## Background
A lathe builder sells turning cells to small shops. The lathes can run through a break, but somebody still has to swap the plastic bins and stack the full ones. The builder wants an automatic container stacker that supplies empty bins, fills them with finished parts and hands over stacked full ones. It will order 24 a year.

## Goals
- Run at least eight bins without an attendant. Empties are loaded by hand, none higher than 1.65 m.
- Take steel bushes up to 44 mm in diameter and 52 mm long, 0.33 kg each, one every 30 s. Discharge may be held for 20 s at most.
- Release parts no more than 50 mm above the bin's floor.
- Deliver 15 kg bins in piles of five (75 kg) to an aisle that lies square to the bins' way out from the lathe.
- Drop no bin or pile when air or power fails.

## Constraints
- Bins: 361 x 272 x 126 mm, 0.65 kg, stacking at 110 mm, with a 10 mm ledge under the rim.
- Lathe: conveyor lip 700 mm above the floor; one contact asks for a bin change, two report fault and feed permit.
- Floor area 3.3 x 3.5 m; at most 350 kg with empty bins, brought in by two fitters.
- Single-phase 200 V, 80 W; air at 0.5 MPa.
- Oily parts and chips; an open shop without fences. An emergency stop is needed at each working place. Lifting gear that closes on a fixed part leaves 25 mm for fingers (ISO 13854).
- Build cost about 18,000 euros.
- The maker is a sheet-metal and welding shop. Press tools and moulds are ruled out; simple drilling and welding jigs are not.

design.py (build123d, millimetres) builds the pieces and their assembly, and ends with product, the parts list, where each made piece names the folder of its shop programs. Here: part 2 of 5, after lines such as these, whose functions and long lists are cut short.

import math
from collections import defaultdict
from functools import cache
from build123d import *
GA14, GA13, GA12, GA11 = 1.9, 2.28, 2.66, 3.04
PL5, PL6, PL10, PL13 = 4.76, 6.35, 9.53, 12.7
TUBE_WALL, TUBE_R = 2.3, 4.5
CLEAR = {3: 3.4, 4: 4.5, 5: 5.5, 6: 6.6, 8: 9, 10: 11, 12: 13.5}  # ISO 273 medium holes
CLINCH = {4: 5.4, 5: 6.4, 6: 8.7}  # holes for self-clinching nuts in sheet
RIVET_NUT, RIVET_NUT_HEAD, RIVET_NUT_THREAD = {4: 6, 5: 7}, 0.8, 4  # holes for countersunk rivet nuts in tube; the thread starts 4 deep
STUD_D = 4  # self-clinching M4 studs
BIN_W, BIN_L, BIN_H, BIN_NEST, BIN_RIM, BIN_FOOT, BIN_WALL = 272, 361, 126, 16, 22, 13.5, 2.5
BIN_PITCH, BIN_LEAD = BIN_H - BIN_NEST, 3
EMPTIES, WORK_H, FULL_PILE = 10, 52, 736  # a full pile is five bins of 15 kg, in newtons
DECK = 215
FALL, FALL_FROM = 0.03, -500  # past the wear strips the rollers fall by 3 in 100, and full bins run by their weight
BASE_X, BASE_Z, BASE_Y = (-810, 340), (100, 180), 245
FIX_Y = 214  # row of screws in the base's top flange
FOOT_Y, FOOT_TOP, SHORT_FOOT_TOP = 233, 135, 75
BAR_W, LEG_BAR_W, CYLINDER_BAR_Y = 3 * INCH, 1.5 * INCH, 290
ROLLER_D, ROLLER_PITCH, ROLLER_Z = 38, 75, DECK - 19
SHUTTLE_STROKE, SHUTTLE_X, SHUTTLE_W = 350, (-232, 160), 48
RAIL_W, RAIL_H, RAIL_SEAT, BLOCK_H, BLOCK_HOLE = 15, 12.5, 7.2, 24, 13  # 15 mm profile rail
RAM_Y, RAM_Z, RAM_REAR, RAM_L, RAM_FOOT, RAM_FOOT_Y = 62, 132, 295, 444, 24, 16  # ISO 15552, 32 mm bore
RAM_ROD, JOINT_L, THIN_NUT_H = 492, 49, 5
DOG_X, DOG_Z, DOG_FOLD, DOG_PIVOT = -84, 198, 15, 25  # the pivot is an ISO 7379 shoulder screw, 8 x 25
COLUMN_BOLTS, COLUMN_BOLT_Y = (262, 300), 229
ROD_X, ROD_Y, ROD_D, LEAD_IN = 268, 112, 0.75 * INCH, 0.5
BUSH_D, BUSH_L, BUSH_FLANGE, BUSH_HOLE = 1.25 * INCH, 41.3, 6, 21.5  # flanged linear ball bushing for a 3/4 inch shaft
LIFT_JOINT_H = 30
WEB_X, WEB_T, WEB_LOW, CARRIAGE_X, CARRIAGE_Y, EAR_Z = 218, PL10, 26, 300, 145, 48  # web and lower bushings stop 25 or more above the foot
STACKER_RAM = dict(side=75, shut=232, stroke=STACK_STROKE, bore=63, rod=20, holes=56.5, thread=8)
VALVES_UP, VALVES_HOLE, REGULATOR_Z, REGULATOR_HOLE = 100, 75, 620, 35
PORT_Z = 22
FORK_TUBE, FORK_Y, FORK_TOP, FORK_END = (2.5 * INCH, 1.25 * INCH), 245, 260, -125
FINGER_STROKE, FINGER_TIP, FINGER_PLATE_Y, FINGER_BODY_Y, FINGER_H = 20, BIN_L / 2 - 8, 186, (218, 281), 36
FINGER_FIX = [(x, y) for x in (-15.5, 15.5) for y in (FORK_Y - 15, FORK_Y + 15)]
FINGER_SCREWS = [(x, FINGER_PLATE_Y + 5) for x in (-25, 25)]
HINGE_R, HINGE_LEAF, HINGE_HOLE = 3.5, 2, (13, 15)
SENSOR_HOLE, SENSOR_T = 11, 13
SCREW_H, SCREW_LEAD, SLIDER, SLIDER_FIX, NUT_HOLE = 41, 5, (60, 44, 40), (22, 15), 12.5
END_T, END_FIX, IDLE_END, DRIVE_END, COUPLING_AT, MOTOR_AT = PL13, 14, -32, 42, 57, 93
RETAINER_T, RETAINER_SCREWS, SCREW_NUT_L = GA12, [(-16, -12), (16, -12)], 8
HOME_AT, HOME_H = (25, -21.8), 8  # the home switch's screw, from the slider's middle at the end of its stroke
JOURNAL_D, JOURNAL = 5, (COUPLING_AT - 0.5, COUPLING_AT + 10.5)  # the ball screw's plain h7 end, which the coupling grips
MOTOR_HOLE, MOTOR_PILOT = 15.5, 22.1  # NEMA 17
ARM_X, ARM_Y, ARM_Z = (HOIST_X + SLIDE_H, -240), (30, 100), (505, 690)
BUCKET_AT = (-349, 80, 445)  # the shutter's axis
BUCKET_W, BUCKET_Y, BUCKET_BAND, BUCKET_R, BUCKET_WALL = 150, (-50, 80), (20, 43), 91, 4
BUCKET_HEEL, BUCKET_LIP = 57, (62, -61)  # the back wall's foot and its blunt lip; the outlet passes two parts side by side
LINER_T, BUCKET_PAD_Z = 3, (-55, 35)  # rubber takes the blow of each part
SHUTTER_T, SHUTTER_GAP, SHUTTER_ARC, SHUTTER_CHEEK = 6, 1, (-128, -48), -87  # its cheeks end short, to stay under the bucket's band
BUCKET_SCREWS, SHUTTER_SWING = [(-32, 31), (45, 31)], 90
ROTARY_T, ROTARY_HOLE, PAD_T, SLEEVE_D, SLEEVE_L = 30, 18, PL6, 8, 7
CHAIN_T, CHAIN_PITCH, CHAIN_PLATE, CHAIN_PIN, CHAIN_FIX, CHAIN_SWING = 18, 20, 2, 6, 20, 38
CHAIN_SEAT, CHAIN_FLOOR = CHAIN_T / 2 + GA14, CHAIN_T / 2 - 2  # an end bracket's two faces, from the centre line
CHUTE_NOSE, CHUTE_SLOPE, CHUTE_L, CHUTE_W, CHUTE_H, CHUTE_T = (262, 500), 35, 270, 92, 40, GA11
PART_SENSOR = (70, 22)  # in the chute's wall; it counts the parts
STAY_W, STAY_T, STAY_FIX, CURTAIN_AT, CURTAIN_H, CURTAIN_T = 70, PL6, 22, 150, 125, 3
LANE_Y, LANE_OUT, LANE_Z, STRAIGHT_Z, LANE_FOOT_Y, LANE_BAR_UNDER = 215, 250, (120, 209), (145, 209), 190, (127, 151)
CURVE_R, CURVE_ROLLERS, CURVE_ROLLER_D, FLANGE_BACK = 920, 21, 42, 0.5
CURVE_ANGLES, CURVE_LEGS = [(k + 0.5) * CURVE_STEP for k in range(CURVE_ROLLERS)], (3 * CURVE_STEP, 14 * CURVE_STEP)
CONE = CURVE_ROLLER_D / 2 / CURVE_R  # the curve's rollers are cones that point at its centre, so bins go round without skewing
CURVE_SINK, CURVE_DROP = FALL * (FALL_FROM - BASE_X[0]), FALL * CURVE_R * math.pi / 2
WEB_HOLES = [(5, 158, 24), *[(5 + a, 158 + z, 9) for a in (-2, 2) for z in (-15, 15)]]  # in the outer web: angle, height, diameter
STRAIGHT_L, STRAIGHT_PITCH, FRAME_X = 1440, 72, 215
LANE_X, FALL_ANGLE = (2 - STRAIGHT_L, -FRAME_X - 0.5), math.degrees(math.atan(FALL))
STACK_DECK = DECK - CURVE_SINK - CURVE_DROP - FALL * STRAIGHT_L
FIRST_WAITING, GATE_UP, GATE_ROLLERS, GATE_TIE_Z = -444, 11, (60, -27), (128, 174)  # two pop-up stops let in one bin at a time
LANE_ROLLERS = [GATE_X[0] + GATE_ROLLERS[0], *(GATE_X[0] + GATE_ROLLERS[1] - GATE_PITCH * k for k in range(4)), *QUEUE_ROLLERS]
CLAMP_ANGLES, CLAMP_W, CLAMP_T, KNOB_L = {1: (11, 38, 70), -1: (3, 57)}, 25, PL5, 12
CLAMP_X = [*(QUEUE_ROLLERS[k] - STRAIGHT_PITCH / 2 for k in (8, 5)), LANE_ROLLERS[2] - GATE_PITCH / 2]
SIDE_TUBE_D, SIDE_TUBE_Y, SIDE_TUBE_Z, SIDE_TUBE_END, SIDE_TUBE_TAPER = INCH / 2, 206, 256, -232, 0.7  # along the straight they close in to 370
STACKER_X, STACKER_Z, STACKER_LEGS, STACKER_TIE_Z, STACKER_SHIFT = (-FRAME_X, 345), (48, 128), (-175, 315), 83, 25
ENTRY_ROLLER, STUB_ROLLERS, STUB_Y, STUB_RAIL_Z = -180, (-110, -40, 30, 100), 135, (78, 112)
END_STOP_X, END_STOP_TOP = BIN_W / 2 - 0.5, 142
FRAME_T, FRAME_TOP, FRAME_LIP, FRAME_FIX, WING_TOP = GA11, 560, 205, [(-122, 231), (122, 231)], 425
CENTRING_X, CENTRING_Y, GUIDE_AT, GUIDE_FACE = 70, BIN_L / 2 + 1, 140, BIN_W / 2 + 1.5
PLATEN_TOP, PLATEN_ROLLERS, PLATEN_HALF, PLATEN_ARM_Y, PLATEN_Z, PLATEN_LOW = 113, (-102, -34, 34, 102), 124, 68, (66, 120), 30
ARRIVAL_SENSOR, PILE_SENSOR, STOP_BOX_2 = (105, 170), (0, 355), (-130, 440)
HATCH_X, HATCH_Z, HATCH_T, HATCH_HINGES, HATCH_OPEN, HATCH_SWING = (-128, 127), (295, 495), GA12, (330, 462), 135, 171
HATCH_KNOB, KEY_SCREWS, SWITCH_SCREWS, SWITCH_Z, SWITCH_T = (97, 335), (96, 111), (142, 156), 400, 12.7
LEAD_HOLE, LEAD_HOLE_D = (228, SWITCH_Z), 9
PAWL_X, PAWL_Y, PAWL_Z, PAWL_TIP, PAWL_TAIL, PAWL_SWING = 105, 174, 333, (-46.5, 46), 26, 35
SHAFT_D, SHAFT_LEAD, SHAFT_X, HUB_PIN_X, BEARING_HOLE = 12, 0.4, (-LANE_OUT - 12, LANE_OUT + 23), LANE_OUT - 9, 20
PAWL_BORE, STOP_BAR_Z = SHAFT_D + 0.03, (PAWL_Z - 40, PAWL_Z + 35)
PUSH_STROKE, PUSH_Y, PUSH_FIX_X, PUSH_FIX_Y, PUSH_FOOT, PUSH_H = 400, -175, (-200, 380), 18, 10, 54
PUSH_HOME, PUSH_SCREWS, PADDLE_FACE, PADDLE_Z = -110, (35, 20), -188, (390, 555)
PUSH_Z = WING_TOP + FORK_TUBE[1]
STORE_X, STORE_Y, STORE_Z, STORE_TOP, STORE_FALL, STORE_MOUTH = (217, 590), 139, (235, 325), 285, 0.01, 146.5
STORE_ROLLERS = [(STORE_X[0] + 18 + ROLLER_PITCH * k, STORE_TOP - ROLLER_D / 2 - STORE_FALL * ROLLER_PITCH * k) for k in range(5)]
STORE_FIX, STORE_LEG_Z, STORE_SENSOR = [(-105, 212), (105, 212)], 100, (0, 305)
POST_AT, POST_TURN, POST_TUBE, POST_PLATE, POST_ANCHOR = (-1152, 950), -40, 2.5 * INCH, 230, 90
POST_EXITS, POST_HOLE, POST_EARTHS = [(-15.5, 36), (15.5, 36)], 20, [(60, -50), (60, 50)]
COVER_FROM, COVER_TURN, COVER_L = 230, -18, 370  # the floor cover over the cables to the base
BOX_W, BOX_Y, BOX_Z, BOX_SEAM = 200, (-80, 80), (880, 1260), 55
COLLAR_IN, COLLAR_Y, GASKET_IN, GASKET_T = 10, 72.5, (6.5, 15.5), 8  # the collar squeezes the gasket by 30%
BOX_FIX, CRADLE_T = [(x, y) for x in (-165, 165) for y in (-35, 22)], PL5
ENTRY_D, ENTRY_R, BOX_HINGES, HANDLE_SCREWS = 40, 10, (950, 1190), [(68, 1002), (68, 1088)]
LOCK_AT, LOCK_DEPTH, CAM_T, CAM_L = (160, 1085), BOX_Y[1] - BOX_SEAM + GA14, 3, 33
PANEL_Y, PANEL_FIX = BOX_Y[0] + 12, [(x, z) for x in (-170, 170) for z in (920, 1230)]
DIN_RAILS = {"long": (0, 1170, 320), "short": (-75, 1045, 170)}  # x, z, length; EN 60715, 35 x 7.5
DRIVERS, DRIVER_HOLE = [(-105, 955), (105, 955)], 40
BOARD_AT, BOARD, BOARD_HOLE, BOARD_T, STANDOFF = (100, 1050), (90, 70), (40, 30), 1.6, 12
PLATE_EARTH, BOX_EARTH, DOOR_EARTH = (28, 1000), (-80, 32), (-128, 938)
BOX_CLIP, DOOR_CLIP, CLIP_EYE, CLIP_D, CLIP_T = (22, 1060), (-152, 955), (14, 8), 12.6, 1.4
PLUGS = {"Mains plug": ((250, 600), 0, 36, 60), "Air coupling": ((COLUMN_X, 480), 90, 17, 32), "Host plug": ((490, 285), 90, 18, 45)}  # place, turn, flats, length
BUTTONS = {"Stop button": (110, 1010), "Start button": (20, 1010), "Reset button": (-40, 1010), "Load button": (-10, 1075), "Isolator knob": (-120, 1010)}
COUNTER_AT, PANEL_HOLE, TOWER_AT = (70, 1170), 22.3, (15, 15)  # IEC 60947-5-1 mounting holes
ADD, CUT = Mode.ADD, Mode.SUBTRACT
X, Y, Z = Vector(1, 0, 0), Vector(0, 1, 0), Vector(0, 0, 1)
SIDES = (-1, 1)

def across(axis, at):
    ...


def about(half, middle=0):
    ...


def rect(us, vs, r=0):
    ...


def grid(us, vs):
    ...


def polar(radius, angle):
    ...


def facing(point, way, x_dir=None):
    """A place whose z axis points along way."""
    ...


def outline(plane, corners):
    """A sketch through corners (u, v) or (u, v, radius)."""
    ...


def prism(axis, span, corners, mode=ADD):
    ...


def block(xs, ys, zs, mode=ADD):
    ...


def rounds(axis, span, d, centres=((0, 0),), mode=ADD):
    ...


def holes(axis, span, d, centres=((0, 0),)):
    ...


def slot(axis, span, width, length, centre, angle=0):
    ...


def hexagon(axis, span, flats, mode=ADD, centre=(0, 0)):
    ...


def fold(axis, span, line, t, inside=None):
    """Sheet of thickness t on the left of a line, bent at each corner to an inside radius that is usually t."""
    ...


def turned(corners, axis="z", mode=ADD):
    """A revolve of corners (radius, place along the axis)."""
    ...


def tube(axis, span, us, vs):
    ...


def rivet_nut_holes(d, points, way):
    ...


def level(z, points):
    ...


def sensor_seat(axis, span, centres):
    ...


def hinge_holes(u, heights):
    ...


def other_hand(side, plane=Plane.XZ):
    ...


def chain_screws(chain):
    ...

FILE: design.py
def make_bucket_hanger():
    """Its origin, like the bucket's and the shutter's, is the middle of the shutter's axis."""
    half, front, top = BUCKET_W / 2 + GA13, BUCKET_Y[0] - GA13, ARM_Z[0] - BUCKET_AT[2]
    left, right = (-half, GA13 - half), (half - GA13, half)
    with BuildPart() as part:
        fold("z", BUCKET_BAND, [(-half, 60), (-half, front), (half, front), (half, 60)], GA13)
        for wall, low in ((left, -14), (right, -50)):
            block(wall, (front + 10, 20), (BUCKET_BAND[1], top))
            prism("x", wall, [(-30, BUCKET_BAND[0]), (-30, low, 5), (30, low, 5), (30, BUCKET_BAND[0])])
        holes("x", about(half), CLEAR[4], BUCKET_SCREWS)
        holes("x", left, CLEAR[4])
        holes("x", right, 9)
    return part.part


def make_actuator_pad():
    with BuildPart() as part:
        prism("x", (0, PAD_T), rect(about(26), (-44, 16), 3))
        holes("x", (0, PAD_T), 9)
        holes("x", (0, PAD_T), 5, grid(about(ROTARY_HOLE), [0]))
    return part.part


def make_bucket():
    (front, back), top, w, half = BUCKET_Y, BUCKET_BAND[1], BUCKET_WALL, BUCKET_W / 2 - 8
    with BuildPart() as part:
        prism("x", about(half), [(front, top), (front, -BUCKET_R), (BUCKET_HEEL, -BUCKET_R), (back, -15, 20), (back, top)])
        with BuildSketch(across("x", -half)):
            Rectangle(4 * BUCKET_R, 2 * BUCKET_R, align=(Align.CENTER, Align.MAX))
            Circle(BUCKET_R, mode=CUT)
        extrude(amount=2 * half, mode=CUT)
        block(about(BUCKET_W / 2), BUCKET_Y, BUCKET_BAND)
        prism("x", about(half - w), [(front + w, top), (front + w, -BUCKET_R - 4), (BUCKET_LIP[0], -BUCKET_R - 4), BUCKET_LIP, (back - w, -14, 17), (back - w, top)], CUT)
        holes("x", about(BUCKET_W / 2), 3.3, BUCKET_SCREWS)
        chamfer(part.edges().filter_by(Axis.Z).group_by(Axis.Y)[0].filter_by(lambda e: abs(e.center().X) > half + 1), 2.5)
    return part.part


def make_bucket_pad():
    """Lines the front wall, which the parts from the chute strike first."""
    with BuildPart() as part:
        prism("y", (0, LINER_T), rect(about(BUCKET_W / 2 - 10 - BUCKET_WALL), BUCKET_PAD_Z, 3))
    return part.part


def make_shutter():
    """A cradle that closes the bucket's mouth and swings back behind its sloping wall; its bare nylon slides out from under the parts."""
    inner, outer, half = BUCKET_R + SHUTTER_GAP, BUCKET_R + SHUTTER_GAP + SHUTTER_T, BUCKET_W / 2 - 1
    with BuildPart() as part:
        with BuildSketch(across("x", -half)):
            Circle(outer)
            Polygon((-13, 0), *(polar(2 * outer, a) for a in SHUTTER_ARC), (13, 0), align=None, mode=Mode.INTERSECT)
            Circle(14)
        extrude(amount=2 * half)
        holes("x", about(half - 6), 2 * inner)
        with BuildSketch(across("x", -half)):
            Circle(inner)
            Polygon((13, 0), polar(2 * outer, SHUTTER_CHEEK), (2 * outer, 0), align=None, mode=Mode.INTERSECT)
            Circle(14, mode=CUT)
        extrude(amount=2 * half, mode=CUT)
        holes("x", (-half, 0), SLEEVE_D + 0.4)
        with BuildSketch(across("x", 0)):
            Circle(4.1)
            Rectangle(9, 6.2, mode=Mode.INTERSECT)
        extrude(amount=half, mode=CUT)
    return part.part


def make_shutter_sleeve():
    with BuildPart() as part:
        turned([(2, 0), (SLEEVE_D / 2, 0), (SLEEVE_D / 2, SLEEVE_L - 0.5), (SLEEVE_D / 2 - 0.5, SLEEVE_L), (2, SLEEVE_L)])
    return part.part


CHUTE_DATUM = Location((BUCKET_AT[0], *CHUTE_NOSE), (CHUTE_SLOPE, 0, 0))


def make_chute():
    half = CHUTE_W / 2
    with BuildPart() as part:
        fold("y", (0, CHUTE_L), [(-half, CHUTE_H), (-half, 0), (half, 0), (half, CHUTE_H)], CHUTE_T)
        sensor_seat("x", (half - CHUTE_T, half), [PART_SENSOR])
    return part.part


def make_chute_stay():
    seat = BASE_Z[1] + GA11
    knee, tip = (Vector(*CHUTE_NOSE) + Vector(*polar(s, CHUTE_SLOPE)) + Vector(*polar(STAY_T, CHUTE_SLOPE - 90)) for s in (150, 215))
    with BuildPart() as part:
        fold("x", about(STAY_W / 2), [(FIX_Y - 18, seat), (300, seat), (knee.X, knee.Y), (tip.X, tip.Y)], STAY_T, 2 * STAY_T)
        holes("z", (seat, seat + STAY_T), CLEAR[6], grid(about(STAY_FIX), [FIX_Y]))
    return part.part


def make_curtain_frame():
    """Stands upright astride the chute, outside its walls."""
    half, leg = CHUTE_W / 2, 8
    with BuildPart() as part:
        prism("y", (0, PL5), [(-half - leg, 10), (-half, 10), (-half, CURTAIN_H - 22), (half, CURTAIN_H - 22), (half, 10), (half + leg, 10), (half + leg, CURTAIN_H, 4), (-half - leg, CURTAIN_H, 4)])
        holes("y", (0, PL5), 4, grid(about(24), [CURTAIN_H - 11]))
    return part.part


def make_curtain():
    """Brakes the parts as they slide down."""
    with BuildPart() as part:
        prism("y", (-CURTAIN_T, 0), rect(about(CHUTE_W / 2 - 5), (18, CURTAIN_H), 3))
        holes("y", (-CURTAIN_T, 0), CLEAR[4], grid(about(24), [CURTAIN_H - 11]))
    return part.part


# Lane. The curve's pieces have their origin on the floor at its centre; bins come in at +y and leave at +x.

def curve_sink(angle):
    """How far the deck has fallen at an angle along the curve."""
    return CURVE_SINK + CURVE_DROP * angle / 90


def curve_web_radii(side):
    return sorted(CURVE_R + side * y for y in (LANE_Y, LANE_Y + GA12))


def flange_place(side, z):
    """Each rail's flanges are flat, and lean so that their ends lie a whole drop apart."""
    lean = math.atan(CURVE_DROP / math.sqrt(2) / (CURVE_R + side * LANE_Y))
    return Location((0, 0, z - curve_sink(45)), (1, 1, 0), math.degrees(lean))


def curve_web_edges(side):
    return [Plane(flange_place(side, z)) for z in (LANE_Z[0] + GA12 + 0.05, LANE_Z[1] - GA12 - 0.05)]


def curve_web_holes(side):
    """Angle along the curve, height and diameter."""
    axles = [(a, DECK - CONE * (CURVE_R + side * LANE_Y), CLEAR[6]) for a in CURVE_ANGLES]
    return [(a, z - curve_sink(a), d) for a, z, d in axles + (WEB_HOLES if side > 0 else [])]


def quarter(radii, heights):
    revolve(outline(Plane.XZ, rect(radii, heights)), Axis.Z, 90)


def make_curve_web(side):
    radii, (low, high) = curve_web_radii(side), curve_web_edges(side)
    with BuildPart() as part:
        quarter(radii, (0, DECK))
        split(bisect_by=low, keep=Keep.TOP)
        split(bisect_by=high, keep=Keep.BOTTOM)
        for angle, z, d in curve_web_holes(side):
            with Locations(facing((*polar(radii[0], 90 - angle), z), (*polar(1, 90 - angle), 0))):
                Cylinder(d / 2, 20, mode=CUT)
    return part.part


def make_curve_flange(side, top):
    with BuildPart() as part:
        quarter(sorted(CURVE_R + side * y for y in (LANE_Y + FLANGE_BACK, LANE_OUT)), (0, GA12))
        if top:
            holes("z", (0, GA12), CLINCH[6], [polar(CURVE_R + side * FOOT_Y, 90 - a) for a in CLAMP_ANGLES[side]])
    return part.part


def make_lane_leg_bar():
    """It lies level between the webs, with its feet in a gap between two rollers."""
    with BuildPart() as part:
        block(about(LEG_BAR_W / 2), about(LANE_Y - 0.16), (0, PL13))
        holes("z", (0, PL13), 12, grid([0], about(LANE_FOOT_Y)))
    return part.part


def lane_channel(xs, zs, axles):
    fold("x", xs, [(LANE_OUT, zs[1]), (LANE_Y, zs[1]), (LANE_Y, zs[0]), (LANE_OUT, zs[0])], GA12)
    holes("y", (LANE_Y, LANE_Y + GA12), CLEAR[6], axles)


def make_lane_rail(side):
    with BuildPart() as part:
        lane_channel(LANE_X, STRAIGHT_Z, grid(LANE_ROLLERS, [ROLLER_Z]))
        holes("z", (STRAIGHT_Z[1] - GA12, STRAIGHT_Z[1]), CLINCH[6], grid(CLAMP_X, [FOOT_Y]))
        other_hand(side)
    return part.part


GATE_TOP = DECK + GATE_UP + FINGER_TIP  # a stop's cylinder stands on end under this height


def make_stop_tie():
    with BuildPart() as part:
        block((0, PL10), about(LANE_Y), GATE_TIE_Z)
        holes("x", (0, PL10), 5, [(x, GATE_TOP - y) for x, y in FINGER_FIX])
    return part.part


SIDE_TUBE_LEAD, SIDE_TUBE_WALL = 20, 1.5


def side_tube_bend(side):
    """Radius, angle, and the straight after it."""
    radius = CURVE_R + side * SIDE_TUBE_Y
    return radius, 90 + side * SIDE_TUBE_TAPER, round(STRAIGHT_L + SIDE_TUBE_END - side * radius * math.radians(SIDE_TUBE_TAPER))


def side_tube_path(side):
    radius, angle, tail = side_tube_bend(side)
    with BuildLine() as path:
        Line((-SIDE_TUBE_LEAD, radius), (0, radius))
        arc = JernArc((0, radius), X, radius, -angle)
        PolarLine(arc @ 1, tail, -angle)
    return path.wire()


def side_tube_place(side):
    """The tube is bent flat, and leans to follow the fall of the straight and the drop of the curve."""
    radius = side_tube_bend(side)[0]
    along = Vector(0, 1, FALL)
    up = Vector(1, 0, FALL - CURVE_DROP / radius).cross(along)
    return facing((0, 0, SIDE_TUBE_Z - CURVE_SINK - FALL * radius), up, along.cross(up))


def make_side_tube(side):
    path = side_tube_path(side)
    with BuildPart() as part:
        with BuildSketch(Plane(path @ 0, z_dir=X)):
            Circle(SIDE_TUBE_D / 2)
            Circle(SIDE_TUBE_D / 2 - SIDE_TUBE_WALL, mode=CUT)
        sweep(path=path)
    return part.part


def make_tube_bracket():
    """Its origin is where the knob's screw meets the rail; the slot sets the lane's width."""
    leg = SIDE_TUBE_Y + SIDE_TUBE_D / 2 + 0.12 - FOOT_Y
    with BuildPart() as part:
        fold("x", about(CLAMP_W / 2), [(leg, SIDE_TUBE_Z - LANE_Z[1] + 12), (leg, 0), (28, 0)], CLAMP_T)
        slot("z", (0, CLAMP_T), CLEAR[6], 26, (0, 9.5), 90)
    return part.part


# Stacker

def lane_deck(x):
    return STACK_DECK - FALL * x


def stacker_axles(places):
    return [(x, lane_deck(x) - ROLLER_D / 2) for x in places]


def make_stacker_rail(side):
    top, low = (STACKER_Z[1] - GA12, STACKER_Z[1]), (STACKER_Z[0], STACKER_Z[0] + GA12)
    with BuildPart() as part:
        lane_channel(STACKER_X, STACKER_Z, stacker_axles((ENTRY_ROLLER, *STUB_ROLLERS)))
        holes("z", top, CLINCH[6], FRAME_FIX)
        holes("z", top, CLEAR[8], grid([x + STACKER_SHIFT for x in COLUMN_BOLTS], [COLUMN_BOLT_Y]))
        holes("z", low, CLEAR[12], grid(STACKER_LEGS, [FOOT_Y]))
        other_hand(side)
    return part.part


def make_stub_rail(side):
    """Carries the inner ends of the stub rollers; the ear on its far end stops a bin by its ledge."""
    end, face = END_STOP_X + PL5, STUB_Y - PL5
    with BuildPart() as part:
        fold("z", STUB_RAIL_Z, [(-end, LANE_Y), (-end, face), (end, face), (end, LANE_Y)], PL5)
        prism("x", (END_STOP_X, end), [(STUB_Y + 8, STUB_RAIL_Z[1]), (LANE_Y, STUB_RAIL_Z[1]), (LANE_Y, END_STOP_TOP, 3), (STUB_Y + 8, END_STOP_TOP, 3)])
        holes("y", (face, STUB_Y), CLEAR[6], stacker_axles(STUB_ROLLERS))
        other_hand(side)
    return part.part


def make_pawl_frame(side):
    """The inner one has the hatch and the pawls' bearings; the outer one has their actuators and the piles' way out."""
    t, bend, wall, seat = FRAME_T, 2 * FRAME_T, (LANE_OUT - FRAME_T, LANE_OUT), STACKER_Z[1]
    shafts, top = grid(about(PAWL_Y), [PAWL_Z]), WING_TOP if side > 0 else FRAME_TOP - bend
    upright = [(LANE_OUT, WING_TOP)] if side > 0 else [(LANE_OUT, FRAME_TOP), (FRAME_LIP + 3, FRAME_TOP)]
    with BuildPart() as part:
        fold("x", about(FRAME_X - bend), [(LANE_Y + 5, seat), (LANE_OUT, seat), *upright], t)
        fold("z", (seat + bend, top), [(FRAME_X, FRAME_LIP), (FRAME_X, LANE_OUT), (-FRAME_X, LANE_OUT), (-FRAME_X, FRAME_LIP)], t)
        holes("z", (seat, seat + t), CLEAR[6], FRAME_FIX)
        if side > 0:
            prism("y", wall, rect(about(STORE_MOUTH), (STORE_Z[0], FRAME_TOP), 3), CUT)
            holes("y", wall, 22, shafts)
            holes("y", wall, CLINCH[5], [(x + s * ROTARY_HOLE, z) for x, z in shafts for s in SIDES])
            holes("y", wall, CLINCH[6], STORE_FIX)
            sensor_seat("y", wall, [ARRIVAL_SENSOR])
        else:
            holes("z", (FRAME_TOP - t, FRAME_TOP), 12, FRAME_FIX)  # access for the driver
            prism("y", wall, rect((HATCH_X[0] - 1, HATCH_X[1] + 5), (HATCH_Z[0] - 5, HATCH_Z[1] + 5), 2), CUT)
            holes("y", wall, 14, shafts)
            holes("y", wall, CLINCH[5], [(x, z + s * BEARING_HOLE) for x, z in shafts for s in SIDES])
            holes("y", wall, CLINCH[4], hinge_holes(HATCH_X[0] - HINGE_HOLE[0], HATCH_HINGES))
            holes("y", wall, CLEAR[4], grid(SWITCH_SCREWS, [SWITCH_Z]))
            holes("x", (FRAME_X - t, FRAME_X), LEAD_HOLE_D, [LEAD_HOLE])
        other_hand(side)
    return part.part


def make_centring_strip():
    """Its slope centres a rising bin to 1 mm, on the platen's free rollers, before the rim meets the pile."""
    wall, mouth, top = LANE_OUT - FRAME_T, CENTRING_Y + 14.5, STORE_TOP - 4
    with BuildPart() as part:
        prism("x", about(PL6 / 2), [(wall, 185), (wall, 230), (mouth + 12, 250, 10), (mouth + 12, top, 3), (CENTRING_Y, top, 2), (CENTRING_Y, top - 8, 10), (mouth, top - 32, 10), (mouth, 235, 10), (wall - 9, 185)])
    return part.part


def make_stop_bar():
    """Stops the pawls' tails and ties the two frames together; y = 0 is its inner face."""
    with BuildPart() as part:
        block(about(LANE_OUT - FRAME_T), (0, PL6), STOP_BAR_Z)
        sensor_seat("y", (0, PL6), [PILE_SENSOR])
    return part.part


def make_pile_guide():
    """Holds bin and pile in line by their rims, and backs the pawl shaft beside each pawl."""
    bar, low, top = PAWL_Y + PAWL_TAIL, 259, WING_TOP - 5
    with BuildPart() as part:
        prism("x", about(PL6 / 2), [(GUIDE_FACE + 9, low, 2), (GUIDE_FACE + 19, low, 3), (bar, STOP_BAR_Z[0]), (bar, STOP_BAR_Z[1]), (GUIDE_FACE + 14, top, 3), (GUIDE_FACE, top, 3), (GUIDE_FACE, low + 16, 10)])
        holes("x", about(PL6 / 2), SHAFT_D + 0.5, [(PAWL_Y, PAWL_Z)])
    return part.part


def make_pawl_shaft():
    with BuildPart() as part:
        rounds("x", SHAFT_X, SHAFT_D)
        chamfer(part.edges().filter_by(GeomType.CIRCLE), SHAFT_LEAD)
        holes("y", about(SHAFT_D), 4, grid((*about(PAWL_X), HUB_PIN_X), [0]))
    return part.part


def make_pawl():
    """Its tip stands inside its pivot, so its own weight and the pile's press its tail on the stop bar."""
    y, z = PAWL_TIP
    with BuildPart() as part:
        prism("x", about(PL13 / 2), [(y, z, 1.5), (y, z - 8, 3), (-14, 8, 6), (-14, -10, 6), (14, -34, 3), (PAWL_TAIL, -34, 2), (PAWL_TAIL, -22, 2), (14, -9, 6), (14, 12, 6), (y + 15, z, 3)])
        holes("x", about(PL13 / 2), PAWL_BORE)
        chamfer(part.edges().filter_by(lambda e: e.is_closed), LEAD_IN)
        holes("y", about(20), 4)
    return part.part


def make_platen():
    """A tray for four rollers that lie along the lane; its walls guide the pile's foot as it is rolled off."""
    out, (floor, rim) = PLATEN_HALF + PL5, PLATEN_Z
    with BuildPart() as part:
        fold("y", about(PLATEN_ROLLERS[-1] + 16), [(-out, rim), (-out, floor), (out, floor), (out, rim)], PL5)
        holes("x", about(out), CLEAR[6], grid(PLATEN_ROLLERS, [PLATEN_TOP - ROLLER_D / 2]))
    return part.part


def make_platen_arm():
    seat, back, top = PLATEN_Z[0], WEB_X + STACKER_SHIFT - PL13, 240
    with BuildPart() as part:
        prism("y", about(PL10 / 2), [(-118, seat), (-118, seat - 15, 3), (0, PLATEN_LOW), (back, PLATEN_LOW), (back, top), (back - 14, top), (back - 21, seat, 12)])
    return part.part


def on_hatch(points):
    return [(x - HATCH_X[0], z) for x, z in points]


def make_hatch():
    """Its origin is on its hinges' axis."""
    leaf, edge = (HINGE_R, HINGE_R + HATCH_T), HATCH_X[1] - HATCH_X[0]
    with BuildPart() as part:
        block((1, edge), leaf, HATCH_Z)
        holes("y", leaf, CLINCH[4], hinge_holes(HINGE_HOLE[0], HATCH_HINGES))
        holes("y", leaf, CLINCH[4], on_hatch([HATCH_KNOB]))
        holes("y", leaf, CLEAR[4], on_hatch(grid(KEY_SCREWS, [SWITCH_Z])))
    return part.part


# Pile pusher and store

PUSH_FIX = grid(PUSH_FIX_X, about(PUSH_FIX_Y))
PADDLE_SCREWS = grid(about(PUSH_SCREWS[0], PUSH_HOME), about(PUSH_SCREWS[1]))


def make_pusher_beam():
    with BuildPart() as part:
        tube("x", (FRAME_T - LANE_OUT, PUSH_FIX_X[1] + 15), about(FORK_TUBE[0] / 2), (-FORK_TUBE[1], 0))
        rivet_nut_holes(5, level(0, PUSH_FIX), Z)
    return part.part


def make_paddle():
    """Screwed to the rodless cylinder's carriage, whose middle is y = 0; it pushes the two lowest rims."""
    seat, back, half, middle, (low, top) = PUSH_Z + PUSH_H, PADDLE_FACE - PL6, 30, -PUSH_Y, PADDLE_Z
    with BuildPart() as part:
        fold("y", about(half), [(back, top), (back, seat), (PUSH_HOME + PUSH_SCREWS[0] + 10, seat)], PL6, 1.5 * PL6)
        prism("x", (back, PADDLE_FACE), [(half, top), (half, seat + 3 * PL6), (middle - half, low, 8), (middle + half, low, 8), (middle + half, top, 8)])
        holes("z", (seat, seat + PL6), CLEAR[5], PADDLE_SCREWS)
    return part.part


def make_store_rail(side):
    """Its wall rises past the rollers and guides the piles."""
    out = STORE_Y + GA11
    with BuildPart() as part:
        fold("x", STORE_X, [(out - 22, STORE_Z[0]), (out, STORE_Z[0]), (out, STORE_Z[1])], GA11)
        holes("y", (STORE_Y, out), CLEAR[6], STORE_ROLLERS)
        other_hand(side)
    return part.part


def make_store_tie():
    with BuildPart() as part:
        block((0, PL6), about(STORE_Y), (STORE_Z[0] - 40, STORE_Z[0]))
        holes("x", (0, PL6), CLEAR[6], STORE_FIX)
    return part.part


def make_store_end():
    """The store's end stop and its leg."""
    with BuildPart() as part:
        prism("x", (0, PL6), rect(about(STORE_Y + GA11), (STORE_LEG_Z, STORE_Z[1])))
        prism("x", (0, PL6), rect(about(STORE_Y - 30), (STORE_LEG_Z + 25, STORE_Z[0] + 20), 15), CUT)
        sensor_seat("x", (0, PL6), [STORE_SENSOR])
    return part.part


# Control post

def make_post_plate():
    with BuildPart() as part:
        prism("z", (0, PL10), rect(about(POST_PLATE / 2), about(POST_PLATE / 2), 6))
        holes("z", (0, PL10), CLEAR[12], grid(about(POST_ANCHOR), about(POST_ANCHOR)))  # M12 floor anchors
        holes("z", (0, PL10), 4, POST_EARTHS)
    return part.part


def make_post():
    half = POST_TUBE / 2
    with BuildPart() as part:
        tube("z", (PL10, BOX_Z[0] - CRADLE_T), about(half), about(half))
        holes("x", (half - TUBE_WALL, half), POST_HOLE, POST_EXITS)
    return part.part


def make_post_gusset():
    with BuildPart() as part:
        prism("y", about(PL5 / 2), [(0, 0), (78, 0), (78, 8), (8, 90), (0, 90)])
    return part.part


def make_cradle():
    front, back = BOX_Y[0] - 15, BOX_SEAM - 5
    with BuildPart() as part:
        fold("x", about(BOX_W), [(back, -45), (back, 0), (front, 0), (front, -45)], CRADLE_T)
        holes("z", (-CRADLE_T, 0), ENTRY_D + 10)
        holes("z", (-CRADLE_T, 0), CLINCH[6], BOX_FIX)
    return part.part


DIN_SCREWS = [(x + s * (length / 2 - 10), z) for x, z, length in DIN_RAILS.values() for s in SIDES]
DRIVER_SCREWS = [(x + s * DRIVER_HOLE, z) for x, z in DRIVERS for s in SIDES]
BOARD_SCREWS = grid(about(BOARD_HOLE[0], BOARD_AT[0]), about(BOARD_HOLE[1], BOARD_AT[1]))


def make_mounting_plate():
    sheet = (0, GA14)
    with BuildPart() as part:
        prism("y", sheet, rect(about(BOX_W - 16), (BOX_Z[0] + 25, BOX_Z[1] - 16), 5))
        holes("y", sheet, CLEAR[4], PANEL_FIX)
        holes("y", sheet, CLINCH[4], [*DIN_SCREWS, *DRIVER_SCREWS])
        holes("y", sheet, STUD_D, [PLATE_EARTH])
        holes("y", sheet, 4.2, BOARD_SCREWS)
    return part.part


def make_host_board():
    """Three relays between the PLC and the host machine."""
    with BuildPart() as part:
        prism("z", (0, BOARD_T), rect(about(BOARD[0] / 2), about(BOARD[1] / 2)))
        holes("z", (0, BOARD_T), 3.2, grid(about(BOARD_HOLE[0]), about(BOARD_HOLE[1])))
    return part.part


# Standard parts. Screws and nuts on what moves, on the rails and on the rollers go in with medium thread-locker.

def make_cap_screw(d, length):
    head, key = {3: (5.5, 2.5), 4: (7, 3), 5: (8.5, 4), 6: (10, 5), 8: (13, 6), 10: (16, 8)}[d]
    with BuildPart() as part:
        turned([(0, -length), (d / 2 - 0.4, -length), (d / 2, 0.4 - length), (d / 2, 0), (head / 2, 0), (head / 2, 0.9 * d), (head / 2 - 0.1 * d, d), (0, d)])
        hexagon("z", (0.45 * d, d), key, CUT)
    return part.part


def make_button_screw(d, length):
    head, key, high = {3: (5.7, 2, 1.65), 4: (7.6, 2.5, 2.2), 5: (9.5, 3, 2.75), 6: (10.5, 4, 3.3)}[d]
    with BuildPart() as part:
        turned([(0, -length), (d / 2 - 0.4, -length), (d / 2, 0.4 - length), (d / 2, 0), (head / 2, 0), (head / 2, 0.15 * high), (0.42 * head, 0.55 * high), (0.24 * head, high), (0, high)])
        hexagon("z", (0.4 * high, high), key, CUT)
    return part.part


def make_countersunk_screw(d, length):
    with BuildPart() as part:
        turned([(0, -length), (d / 2 - 0.4, -length), (d / 2, 0.4 - length), (d / 2, -0.62 * d), (1.12 * d, 0), (0, 0)])
        hexagon("z", (-0.44 * d, 0), {4: 2.5, 5: 3}[d], CUT)
    return part.part


def make_tapping_screw():
    with BuildPart() as part:
        turned([(0, -13), (0.4, -13), (2.1, -9.6), (2.1, 0), (4, 0), (4, 2), (2.6, 3.5), (0, 3.5)])
        block(about(2), about(0.5), (1.6, 3.5), CUT)
        block(about(0.5), about(2), (1.6, 3.5), CUT)
    return part.part


def make_nut(d, flats, high):
    with BuildPart() as part:
        hexagon("z", (0, high), flats)
        holes("z", (0, high), d)
    return part.part


def make_ring(bore, outside, high):
    with BuildPart() as part:
        rounds("z", (0, high), outside)
        holes("z", (0, high), bore)
    return part.part


def make_lock_nut(d, flats, metal, high):
    with BuildPart() as part:
        hexagon("z", (0, metal), flats)
        turned([(0, metal), (0.47 * flats, metal), (0.4 * flats, high), (0, high)])
        holes("z", (0, high), d)
    return part.part


def make_clinch_nut(d):
    body, high = {4: (7.9, 2), 5: (8.7, 2), 6: (11, 4)}[d]
    with BuildPart() as part:
        turned([(d / 2, -0.9), (CLINCH[d] / 2, -0.9), (CLINCH[d] / 2, 0), (body / 2, 0), (body / 2, high), (d / 2, high)])
    return part.part


def make_rivet_nut(d):
    """As set, flush with the tube's face at z = 0."""
    r, bulge, end, bore = RIVET_NUT[d] / 2, -TUBE_WALL - 1.4, -2 * d - 1, d / 2 + 0.3
    with BuildPart() as part:
        turned([(bore, 0), (r + RIVET_NUT_HEAD, 0), (r, -RIVET_NUT_HEAD), (r, -TUBE_WALL), (r + 1.2, -TUBE_WALL), (r + 1.2, bulge), (r, bulge), (r, end),
                (d / 2, end), (d / 2, -RIVET_NUT_THREAD), (bore, -RIVET_NUT_THREAD)])
    return part.part


def make_stud(length):
    with BuildPart() as part:
        rounds("z", (0, length), STUD_D)
        chamfer(part.edges().group_by(Axis.Z)[-1], 0.45)
    return part.part


def make_shoulder_screw():
    with BuildPart() as part:
        turned([(0, 5.5), (6.5, 5.5), (6.5, 0), (3.99, 0), (3.99, -DOG_PIVOT), (3, -DOG_PIVOT), (3, -DOG_PIVOT - 10.5), (2.5, -DOG_PIVOT - 11), (0, -DOG_PIVOT - 11)])
        hexagon("z", (2.2, 5.5), 4, CUT)
    return part.part


def make_spring_pin(d, length):
    """Drawn as it sits in its hole."""
    bore, lead, out = 0.3 * d, d / 2 - 0.3, d / 2 + 0.02
    with BuildPart() as part:
        turned([(bore, 0), (lead, 0), (out, 0.7), (out, length - 0.7), (lead, length), (bore, length)])
    return part.part


def make_anchor():  # only what stands above the floor is drawn
    with BuildPart() as part:
        turned([(0, 0), (6, 0), (6, PL10), (12, PL10), (12, PL10 + 2.5), (6, PL10 + 2.5), (6, 26), (5, 27), (0, 27)])
        hexagon("z", (PL10 + 2.5, PL10 + 13.3), 18)
    return part.part


def make_levelling_foot(top):
    with BuildPart() as part:
        turned([(0, 0), (25, 0), (25, 4), (11, 13), (6, 13), (6, top - 1), (5, top), (0, top)])
        hexagon("z", (13, 23), 17)
    return part.part


def make_bin():
    def shape(inset, r):
        return rect(about(BIN_W / 2 - inset), about(BIN_L / 2 - inset), r)

    with BuildPart() as part:
        prism("z", (0, BIN_NEST), shape(BIN_FOOT, 6))
        chamfer(part.edges().group_by(Axis.Z)[0], BIN_LEAD)
        prism("z", (BIN_NEST, BIN_H), shape(10, 8))
        prism("z", (BIN_NEST, BIN_NEST + 3), shape(1, 12))
        prism("z", (BIN_H - BIN_RIM, BIN_H), shape(0, 12))
        for x in (*about(73), *about(114)):
            block(about(1.5, x), about(BIN_L / 2 - 6), (BIN_NEST + 3, BIN_H - BIN_RIM - 20))
        for y in (*about(150), *about(60)):
            block(about(BIN_W / 2 - 1), about(1.5, y), (BIN_NEST + 3, BIN_H - BIN_RIM))
        prism("z", (BIN_NEST + 3, BIN_H), shape(12.5, 5.5), CUT)
        prism("z", (BIN_WALL, BIN_NEST + 3), shape(BIN_FOOT + BIN_WALL, 4), CUT)
    return part.part


def make_workpiece():
    with BuildPart() as part:
        turned([(10, 0), (22, 0), (22, 14), (16, 18), (16, WORK_H), (10, WORK_H)])
    return part.part

def make_roller_shell(gap, d=ROLLER_D, cone=0):
    """The tube with its two pressed-in ball bearings; a tapered one grows toward +y."""
    def half(s):
        end = gap / 2 - 5
        r = d / 2 + s * cone * end
        return [(r, s * end, 2.5), (13, s * end), (13, s * (end - 1)), (6.05, s * (end - 1)), (6.05, s * (end - 11)), (r - 1.2 - s * cone * 11, s * (end - 11))]

    with BuildPart() as part:
        turned(half(1) + half(-1)[::-1], "y")
    return part.part


def leaning(cone):
    """A tapered roller's axis dips toward +y, so that its top is level."""
    return Rot(-math.degrees(math.atan(cone)), 0, 0)


def make_roller_axle(gap, cone=0):
    end = gap / 2
    half = [(0, end + 1), (6, end + 1), (6, end - 4.4), (8, end - 4.4), (8, end - 5.9), (6, end - 5.9)]
    with BuildPart() as bar:
        turned(half + [(r, -y) for r, y in half[::-1]], "y")
    with BuildPart() as part:
        add(leaning(cone) * bar.part)
        block(about(20), about(end), about(20), Mode.INTERSECT)
        for s in SIDES:
            holes("y", (s * end, s * (end - 14)), 6, [(0, -s * cone * end)])
    return part.part


def rail_section(play):
    half = [(RAIL_W / 2 + play, 0), (RAIL_W / 2 + play, 6), (RAIL_W / 2 - 1.5 + play, 8), (RAIL_W / 2 + play, 10), (RAIL_W / 2 + play, RAIL_H + play)]
    return half + [(-y, z) for y, z in half[::-1]]


def make_rail(ends, places):
    with BuildPart() as part:
        prism("x", ends, rail_section(0))
        holes("z", (0, RAIL_H), CLEAR[4], grid(places, [0]))
        holes("z", (RAIL_SEAT, RAIL_H), 7.5, grid(places, [0]))
    return part.part


def make_rail_block():
    with BuildPart() as part:
        block(about(20), about(17), (4.5, BLOCK_H))
        block(about(28.5), about(16.5), (4.5, BLOCK_H - 1))
        prism("x", about(28.5), rail_section(0.05), CUT)
        holes("z", (BLOCK_H - 8, BLOCK_H), 4, grid(about(BLOCK_HOLE), about(BLOCK_HOLE)))
    return part.part


def make_shuttle_barrel():
    """Along z from its rear face; its feet are toward -y."""
    high = RAM_Z - BASE_Z[0]
    with BuildPart() as part:
        prism("z", (0, RAM_L), rect(about(21), about(21), 7))
        for zs, out in (((0, 28), -1), ((RAM_L - 28, RAM_L), 1)):
            face = zs[out > 0]
            prism("z", zs, rect(about(22.5), about(22.5), 3))
            block(about(24), (-high, -4), (face, face + 4 * out))
            block(about(24), (-high, 4 - high), (face, face + 32 * out))
            holes("y", (-high, 4 - high), CLEAR[6], grid(about(RAM_FOOT_Y), [face + RAM_FOOT * out]))
            rounds("y", (22, 34), 11, [(0, face - 14 * out)])
            block((20, 26), about(3), about(12, face - 50 * out))
        rounds("z", (RAM_L, RAM_L + 16), 22)
        holes("z", (35, 35 + SHUTTLE_STROKE + 22), 32)
        holes("z", (35, RAM_L + 16), 12.1)
    return part.part


def make_shuttle_rod():
    with BuildPart() as part:
        turned([(0, 36), (15.95, 36), (15.95, 56), (6, 56), (6, RAM_ROD - 22), (5, RAM_ROD - 22), (5, RAM_ROD), (0, RAM_ROD)])
    return part.part


def make_floating_joint():
    """Its stud points along z from its shoulder."""
    with BuildPart() as part:
        turned([(0, 15 - JOINT_L), (5, 15 - JOINT_L), (5, -JOINT_L), (9, -JOINT_L), (9, -34), (12, -32), (12, -8), (9, -6), (9, 0), (5, 0), (5, 18), (0, 18)])
    return part.part


def make_shock_absorber():  # its plunger, 6 mm out at rest, is drawn pushed in
    with BuildPart() as part:
        rounds("z", (-52, 0), 10)
        holes("z", (-3, 0), 6.5)
        rounds("z", (-3, 0), 6)
    return part.part


def ram_ports(ram):
    body = ram["shut"] - 8
    return (PORT_Z, body - 14) if ram is STACKER_RAM else (PORT_Z, body - ram["stroke"] - 22, body - 14)


def make_lift_barrel(ram):
    body, half = ram["shut"] - 8, ram["side"] / 2
    with BuildPart() as part:
        prism("z", (0, body), rect(about(half), about(half), 5))
        rounds("x", (half - 1, half + 8), 11, grid([0], ram_ports(ram)))
        for z in ram_ports(ram):
            block(about(3, half - 12), (half - 1, half + 4), about(11, z))
        holes("z", (body - 12 - ram["stroke"] - 16, body - 12), ram["bore"])
        holes("z", (body - 12, body), ram["rod"] + 0.1)
        holes("z", (0, 14), ram["thread"], grid(about(ram["holes"] / 2), about(ram["holes"] / 2)))
    return part.part


def make_lift_rod(ram):
    low, top = ram["shut"] - 8 - 12 - ram["stroke"] - 15, ram["shut"]
    with BuildPart() as part:
        turned([(0, low), (ram["bore"] / 2 - 0.05, low), (ram["bore"] / 2 - 0.05, low + 14), (ram["rod"] / 2, low + 14), (ram["rod"] / 2, top), (5, top), (5, top - 16), (0, top - 16)])
    return part.part


def make_lift_joint():
    """Its stud goes into the piston rod at z = 0."""
    with BuildPart() as part:
        turned([(0, -14), (5, -14), (5, 0), (9, 0), (9, 5), (15.5, 7), (15.5, 22), (11, 24), (11, LIFT_JOINT_H), (5, LIFT_JOINT_H), (5, LIFT_JOINT_H - 15), (0, LIFT_JOINT_H - 15)])
    return part.part


def make_guide_bush():
    """Its flange's seat is z = 0."""
    with BuildPart() as part:
        rounds("z", (BUSH_FLANGE - BUSH_L, 0), BUSH_D - 0.03)
        chamfer(part.edges().group_by(Axis.Z)[0], LEAD_IN)
        prism("z", (0, BUSH_FLANGE), rect(about(18), about(BUSH_HOLE + 6), 8))
        holes("z", (BUSH_FLANGE - BUSH_L, BUSH_FLANGE), ROD_D + 0.04)
        holes("z", (0, BUSH_FLANGE), CLEAR[5], grid([0], about(BUSH_HOLE)))
    return part.part


PUSH_BODY = (PUSH_FIX_X[0] + 10, PUSH_FIX_X[1] - 10)


def make_rodless_body():
    """It lies on z = 0 along x; its carriage runs on a dovetail on top, and both ports are in the far end."""
    with BuildPart() as part:
        block(PUSH_BODY, about(26.5), (0, 40))
        block((PUSH_FIX_X[0] - 10, PUSH_FIX_X[1] + 10), about(26.5), (0, PUSH_FOOT))
        for s in SIDES:
            prism("x", (PUSH_HOME - 50, PUSH_HOME + PUSH_STROKE + 50), [(s * 14, 40), (s * 10, 32), (s * 26.5, 32), (s * 26.5, 40)], CUT)
        rounds("x", (PUSH_BODY[1], PUSH_BODY[1] + 8), 9, grid(about(7), [28]))
        holes("z", (0, PUSH_FOOT), CLEAR[5], PUSH_FIX)
    return part.part


def make_rodless_carriage():
    with BuildPart() as part:
        block(about(50, PUSH_HOME), about(30), (40.05, PUSH_H))
        for s in SIDES:
            prism("x", about(50, PUSH_HOME), [(s * 14.1, 40.05), (s * 10.1, 32.05), (s * 30, 32.05), (s * 30, 40.05)])
        holes("z", (PUSH_H - 10, PUSH_H), 5, PADDLE_SCREWS)
    return part.part


FINGER_RODS = grid(about(27), [FINGER_H / 2])


def make_finger_body():
    front = FINGER_BODY_Y[0]
    with BuildPart() as part:
        prism("y", FINGER_BODY_Y, rect(about(41.5), (0, FINGER_H), 2))
        holes("y", FINGER_BODY_Y, 12.1, FINGER_RODS)
        holes("y", (front + 12, front + 12 + FINGER_STROKE + 10), 20, [(0, FINGER_H / 2)])
        holes("y", (front, front + 12), 10.1, [(0, FINGER_H / 2)])
        holes("z", (0, FINGER_H), CLEAR[5], FINGER_FIX)
        rounds("z", (FINGER_H - 1, FINGER_H + 8), 10, grid([0], about(11, FORK_Y)))
    return part.part


def make_finger_slide():
    plate, front = FINGER_PLATE_Y + 10, FINGER_BODY_Y[0]
    with BuildPart() as part:
        block(about(40), (FINGER_PLATE_Y, plate), (3, FINGER_H))
        rounds("y", (plate, FINGER_BODY_Y[1] - FINGER_STROKE), 12, FINGER_RODS)
        rounds("y", (plate, front + 13), 10, [(0, FINGER_H / 2)])
        rounds("y", (front + 13, front + 21), 19.9, [(0, FINGER_H / 2)])
        holes("z", (FINGER_H - 10, FINGER_H), 5, FINGER_SCREWS)
    return part.part


def make_rotary_body():
    """Its mounting face is x = 0, its shaft the x axis."""
    with BuildPart() as part:
        prism("x", (0, ROTARY_T), rect(about(25), about(54), 3))
        holes("x", (0, ROTARY_T - 3), 20.1)
        holes("x", (4, 24), 26)
        holes("x", (0, ROTARY_T), CLEAR[5], grid(about(ROTARY_HOLE), [0]))
        rounds("x", (ROTARY_T, ROTARY_T + 7), 9, grid(about(10), [44]))
    return part.part


def make_rotary_pinion(hollow):
    with BuildPart() as part:
        rounds("x", (0.5, ROTARY_T - 4), 20)
        rounds("x", (4.1, 23.9), 25.8)
        if hollow:
            rounds("x", (HUB_PIN_X - LANE_OUT - 6, 0.5), 20)
            holes("x", (HUB_PIN_X - LANE_OUT - 6, SHAFT_X[1] - LANE_OUT), PAWL_BORE)  # the shaft stops on its floor
            holes("y", about(10), 4, [(HUB_PIN_X - LANE_OUT, 0)])
        else:
            rounds("x", (-9 - PAD_T, 0.5), 8)
            for zs in ((3, 5), (-5, -3)):
                block((-9 - PAD_T, -GA13 - PAD_T), about(5), zs, CUT)
    return part.part


def make_ball_screw(slide):
    end = slide["stroke"] + DRIVE_END
    with BuildPart() as part:
        rounds("x", (IDLE_END, end), 8)
        rounds("x", (IDLE_END - 6, slide["stroke"] + JOURNAL[0]), 6)
        rounds("x", [slide["stroke"] + x for x in JOURNAL], JOURNAL_D)
    return part.part


def make_ball_nut():
    """Its flange's seat is x = 0."""
    with BuildPart() as part:
        rounds("x", (0, 5), 32)
        block((0, 5), about(16), about(10), Mode.INTERSECT)
        rounds("x", (-20, 0), 18)
        holes("x", (-20, 5), 8.1)
        holes("x", (0, 5), CLEAR[3], grid(about(NUT_HOLE), [0]))
    return part.part


def make_screw_nut():
    """Its nose bears on the inner ring only."""
    with BuildPart() as part:
        rounds("z", (0, 2), 10)
        hexagon("z", (2, SCREW_NUT_L), 12)
        holes("z", (0, SCREW_NUT_L), 6)
    return part.part


def make_home_switch():
    """Its screw is the z axis; it senses the rail block's side."""
    with BuildPart() as part:
        block((-16, 6), about(4), (0, HOME_H))
        holes("z", (0, HOME_H), CLEAR[3])
    return part.part


def make_coupling():
    with BuildPart() as part:
        turned([(JOURNAL_D / 2, 0), (8, 0), (8, 8), (7, 8), (7, 14), (8, 14), (8, 22), (JOURNAL_D / 2, 22)])
    return part.part


def make_stepper(length):
    """Its face is z = 0 and its shaft points to -z; the encoder and any brake are under the rear cover."""
    with BuildPart() as part:
        block(about(21), about(21), (0, length))
        chamfer(part.edges().filter_by(Axis.Z), 3.5)
        rounds("z", (-2, 0), 22)
        block((-29, -21), about(8), (length - 22, length - 6))
        holes("z", (-2, length - 4), 5.1)
        holes("z", (8, 40), 26)
        holes("z", (0, 5), 3, grid(about(MOTOR_HOLE), about(MOTOR_HOLE)))
    return part.part


def make_stepper_rotor():
    with BuildPart() as part:
        rounds("z", (-24, 50), 5)
        rounds("z", (8.1, 39.9), 25.6)
    return part.part


def side_plates(chain, inner):
    face = chain["width"] / 2 - inner * (CHAIN_PLATE + 0.2)
    return [(s * (face - CHAIN_PLATE), s * face) for s in SIDES]


def make_chain_link(chain, inner):
    """It runs along x from one pin to the next; inner links carry the pins."""
    pins, plates = grid((0, CHAIN_PITCH), [0]), side_plates(chain, inner)
    with BuildPart() as part:
        for s, zs in zip(SIDES, plates):
            rounds("z", zs, CHAIN_T, pins)
            block((0, CHAIN_PITCH), about(CHAIN_T / 2), zs)
            block(about(3, CHAIN_PITCH / 2), (s * CHAIN_FLOOR, s * CHAIN_T / 2), about(plates[1][1]))
            if inner:
                rounds("z", (zs[0], s * chain["width"] / 2), CHAIN_PIN, pins)
            else:
                holes("z", zs, CHAIN_PIN + 0.2, pins)
    return part.part


def make_chain_end(chain, hole):
    """Its floor is toward -y."""
    with BuildPart() as part:
        for zs in side_plates(chain, False):
            rounds("z", zs, CHAIN_T)
            prism("z", zs, [(0, -CHAIN_T / 2), (CHAIN_FIX + 8, -CHAIN_T / 2), (CHAIN_FIX + 8, 0), (12, CHAIN_T / 2), (0, CHAIN_T / 2)])
            holes("z", zs, CHAIN_PIN + 0.2)
        block((CHAIN_FIX - 10, CHAIN_FIX + 8), (-CHAIN_SEAT, -CHAIN_FLOOR), about(chain["width"] / 2))
        holes("y", (-CHAIN_SEAT, -CHAIN_FLOOR), hole, grid([CHAIN_FIX], chain_screws(chain)))
    return part.part


def make_hinge_leaf(moving):
    """The pin is the z axis, and the leaves lie on y = HINGE_R; the moving leaf points to +x."""
    way, face = 1 if moving else -1, (HINGE_R - HINGE_LEAF, HINGE_R)
    with BuildPart() as part:
        block((way * 3.7, way * 20), face, about(23))
        for zs in [about(11)] if moving else [(11.1, 23), (-23, -11.1)]:
            block((0, way * 4), face, zs)
            rounds("z", zs, 2 * HINGE_R - 0.1)
        if moving:
            holes("z", about(11), 3.1)
        else:
            rounds("z", about(23), 3)
        holes("y", face, CLEAR[4], hinge_holes(way * HINGE_HOLE[0], [0]))
    return part.part


def make_knob():
    with BuildPart() as part:
        turned([(0, -KNOB_L), (3, -KNOB_L), (3, 0), (6.5, 0), (6.5, 24), (14, 28), (14, 40, 3), (0, 40)])
        holes("z", (24, 40), 8, [polar(16, 60 * k) for k in range(6)])
    return part.part


def make_pull_knob():
    with BuildPart() as part:
        turned([(0, -6), (2, -6), (2, 0), (5, 0), (4, 8), (10, 12, 1.5), (10, 18, 3), (0, 18)])
    return part.part


KEY_T = FRAME_T + SWITCH_T - HATCH_T


def make_hatch_switch():
    """Its foot stands on y = 0, inside the frame; its head reaches over the opening, and the hatch's key shuts against it."""
    with BuildPart() as part:
        block((SWITCH_SCREWS[0] - 6, SWITCH_SCREWS[1] + 6), (0, SWITCH_T), about(12))
        block((KEY_SCREWS[0] - 6, SWITCH_SCREWS[1] + 6), (SWITCH_T, 2 * SWITCH_T), about(12))
        holes("y", (0, 8), 4, grid(SWITCH_SCREWS, [0]))
    return part.part


def make_hatch_key():
    with BuildPart() as part:
        block((KEY_SCREWS[0] - 6, KEY_SCREWS[1] + 6), (0, KEY_T), about(12))
        holes("y", (0, 8), 4, grid(KEY_SCREWS, [0]))
    return part.part


def make_flange_bearing():
    with BuildPart() as part:
        prism("x", (-6, 0), [(0, -36, 7), (19, 0, 12), (0, 36, 7), (-19, 0, 12)])
        rounds("x", (-12, 0), 24)
        holes("x", (-12, 0), SHAFT_D + 0.08)
        holes("x", (-6, 0), CLEAR[5], grid([0], about(BEARING_HOLE)))
    return part.part


def make_edge_trim():
    x1, (z0, z1), leaf = HATCH_X[1] - HATCH_X[0], HATCH_Z, (HINGE_R, HINGE_R + HATCH_T)
    with BuildPart() as part:
        prism("y", (leaf[0] - 1.5, leaf[1] + 1.5), [(6, z0 - 2), (x1 + 2, z0 - 2, 2), (x1 + 2, z1 + 2, 2), (6, z1 + 2), (6, z1 - 7), (x1 - 7, z1 - 7), (x1 - 7, z0 + 7), (6, z0 + 7)])
        block((0, x1), leaf, HATCH_Z, CUT)
    return part.part


def make_grommet(hole, wall, bore):
    """z = 0 is the wall's outer face."""
    r = hole / 2
    with BuildPart() as part:
        turned([(bore / 2, 2), (r + 2, 2), (r + 2, 0), (r, 0), (r, -wall), (r + 0.8, -wall), (r - 0.5, -wall - 2), (bore / 2, -wall - 2)])
    return part.part


def make_cable_entry():
    """A split rubber plate that closes round seven cables and the earth wire, and grips each in a hole of its own."""
    with BuildPart() as part:
        add(make_grommet(ENTRY_D, GA14, 4))
        for k, d in enumerate((7, 6, 6, 6, 5, 6, 6)):
            holes("z", (-GA14 - 2, 2), d, [polar(ENTRY_R, 360 * k / 7)])
    return part.part


def make_floor_cover():
    """It lies along x over the cables."""
    with BuildPart() as part:
        prism("x", (0, COVER_L), [(-62, 0), (-35, 0), (-35, 9), (35, 9), (35, 0), (62, 0), (62, 2), (38, 15, 10), (-38, 15, 10), (-62, 2)])
    return part.part


def make_cable_clip(eye, d):
    """Its stud is the z axis, and the wires pass along x."""
    with BuildPart() as part:
        rounds("x", about(6), d + 2 * CLIP_T, [eye])
        block(about(6), (-6, eye[0]), (0, CLIP_T))
        holes("x", about(6), d, [eye])
        holes("z", (0, CLIP_T), CLEAR[4])
    return part.part


def make_plug(name, pin_d, pins=((0, 0),)):
    """Its lead goes in at the origin."""
    flats, length = PLUGS[name][2:]
    with BuildPart() as part:
        hexagon("x", (0, length), flats)
        rounds("x", (length, length + 16), pin_d, pins)
    return part.part


def make_sensor():
    """It lies on z = 0 and looks through the sheet."""
    with BuildPart() as part:
        prism("z", (0, SENSOR_T), rect(about(16), about(10), 2))
        rounds("z", (-1.5, 0), 7)
        holes("z", (0, SENSOR_T), CLEAR[3], grid(about(SENSOR_HOLE), [0]))
    return part.part


def make_valve_terminal():
    """A manifold along y with its input block, on x = 0; the outlets are on its underside."""
    with BuildPart() as part:
        block((0, 6), about(VALVES_HOLE + 7), about(25))
        block((0, 30), about(VALVES_HOLE - 8), about(42))
        for k in range(6):
            block((30, 58), about(7.5, 16 * k - 58), about(38))
        block((30, 50), (34, VALVES_HOLE - 8), about(42))
        holes("x", (0, 6), CLEAR[4], grid(about(VALVES_HOLE), [0]))
    return part.part


def make_regulator():
    """Shut-off valve, filter-regulator, soft-start and dump valve, and pressure switch in a row along y."""
    with BuildPart() as part:
        block((0, 4), about(REGULATOR_HOLE + 8), (-34, 8))
        block((4, 48), about(62), (-56, -14))
        rounds("z", (-125, -56), 36, [(27, 0)])
        rounds("z", (-14, 26), 30, [(29, 0)])
        rounds("z", (-95, -56), 22, [(27, -43)])
        rounds("x", (48, 62), 38, [(0, -35)])
        rounds("x", (48, 60), 24, [(43, -35)])
        holes("x", (0, 4), CLEAR[4], grid(about(REGULATOR_HOLE), [0]))
    return part.part


def box_outline(inset):
    return rect(about(BOX_W - inset), (BOX_Z[0] + inset, BOX_Z[1] - inset), max(2 * GA14 - inset, GA14))


def make_control_box():
    """A stock enclosure with welded corners, four bosses, and a collar that forms a gutter inside the door; drawn with the holes that it gets."""
    back, floor = BOX_Y[0] + GA14, (BOX_Z[0], BOX_Z[0] + GA14)
    with BuildPart() as part:
        prism("y", (BOX_Y[0], BOX_SEAM), box_outline(0))
        prism("y", (BOX_SEAM, COLLAR_Y), box_outline(COLLAR_IN))
        prism("y", (back, BOX_SEAM - GA14), box_outline(GA14), CUT)
        prism("y", (back, COLLAR_Y), box_outline(COLLAR_IN + GA14), CUT)
        rounds("y", (back, PANEL_Y), 9, PANEL_FIX)
        holes("y", (PANEL_Y - 9, PANEL_Y), 4, PANEL_FIX)
        holes("z", floor, ENTRY_D)
        holes("z", floor, CLEAR[6], BOX_FIX)
        holes("z", floor, STUD_D, [BOX_EARTH])
        holes("z", (BOX_Z[1] - GA14, BOX_Z[1]), PANEL_HOLE, [TOWER_AT])
        holes("x", (-BOX_W, GA14 - BOX_W), STUD_D, [BOX_CLIP])
        holes("x", (-BOX_W, GA14 - BOX_W), CLINCH[4], hinge_holes(BOX_SEAM - HINGE_HOLE[0], BOX_HINGES))
    return part.part


def make_box_door():
    face = (BOX_Y[1] - GA14, BOX_Y[1])
    with BuildPart() as part:
        prism("y", (BOX_SEAM + 1, face[1]), box_outline(0))
        prism("y", (BOX_SEAM + 1, face[0]), box_outline(GA14), CUT)
        holes("y", face, PANEL_HOLE, [*BUTTONS.values(), COUNTER_AT, LOCK_AT])
        holes("y", face, STUD_D, [DOOR_EARTH, DOOR_CLIP])
        holes("x", (-BOX_W, GA14 - BOX_W), CLINCH[4], hinge_holes(BOX_SEAM + HINGE_HOLE[0], BOX_HINGES))
        holes("x", (BOX_W - GA14, BOX_W), CLEAR[4], HANDLE_SCREWS)
    return part.part


def make_door_gasket():
    span = (BOX_Y[1] - GA14 - GASKET_T, BOX_Y[1] - GA14)
    with BuildPart() as part:
        prism("y", span, box_outline(GASKET_IN[0]))
        prism("y", span, box_outline(GASKET_IN[1]), CUT)
    return part.part
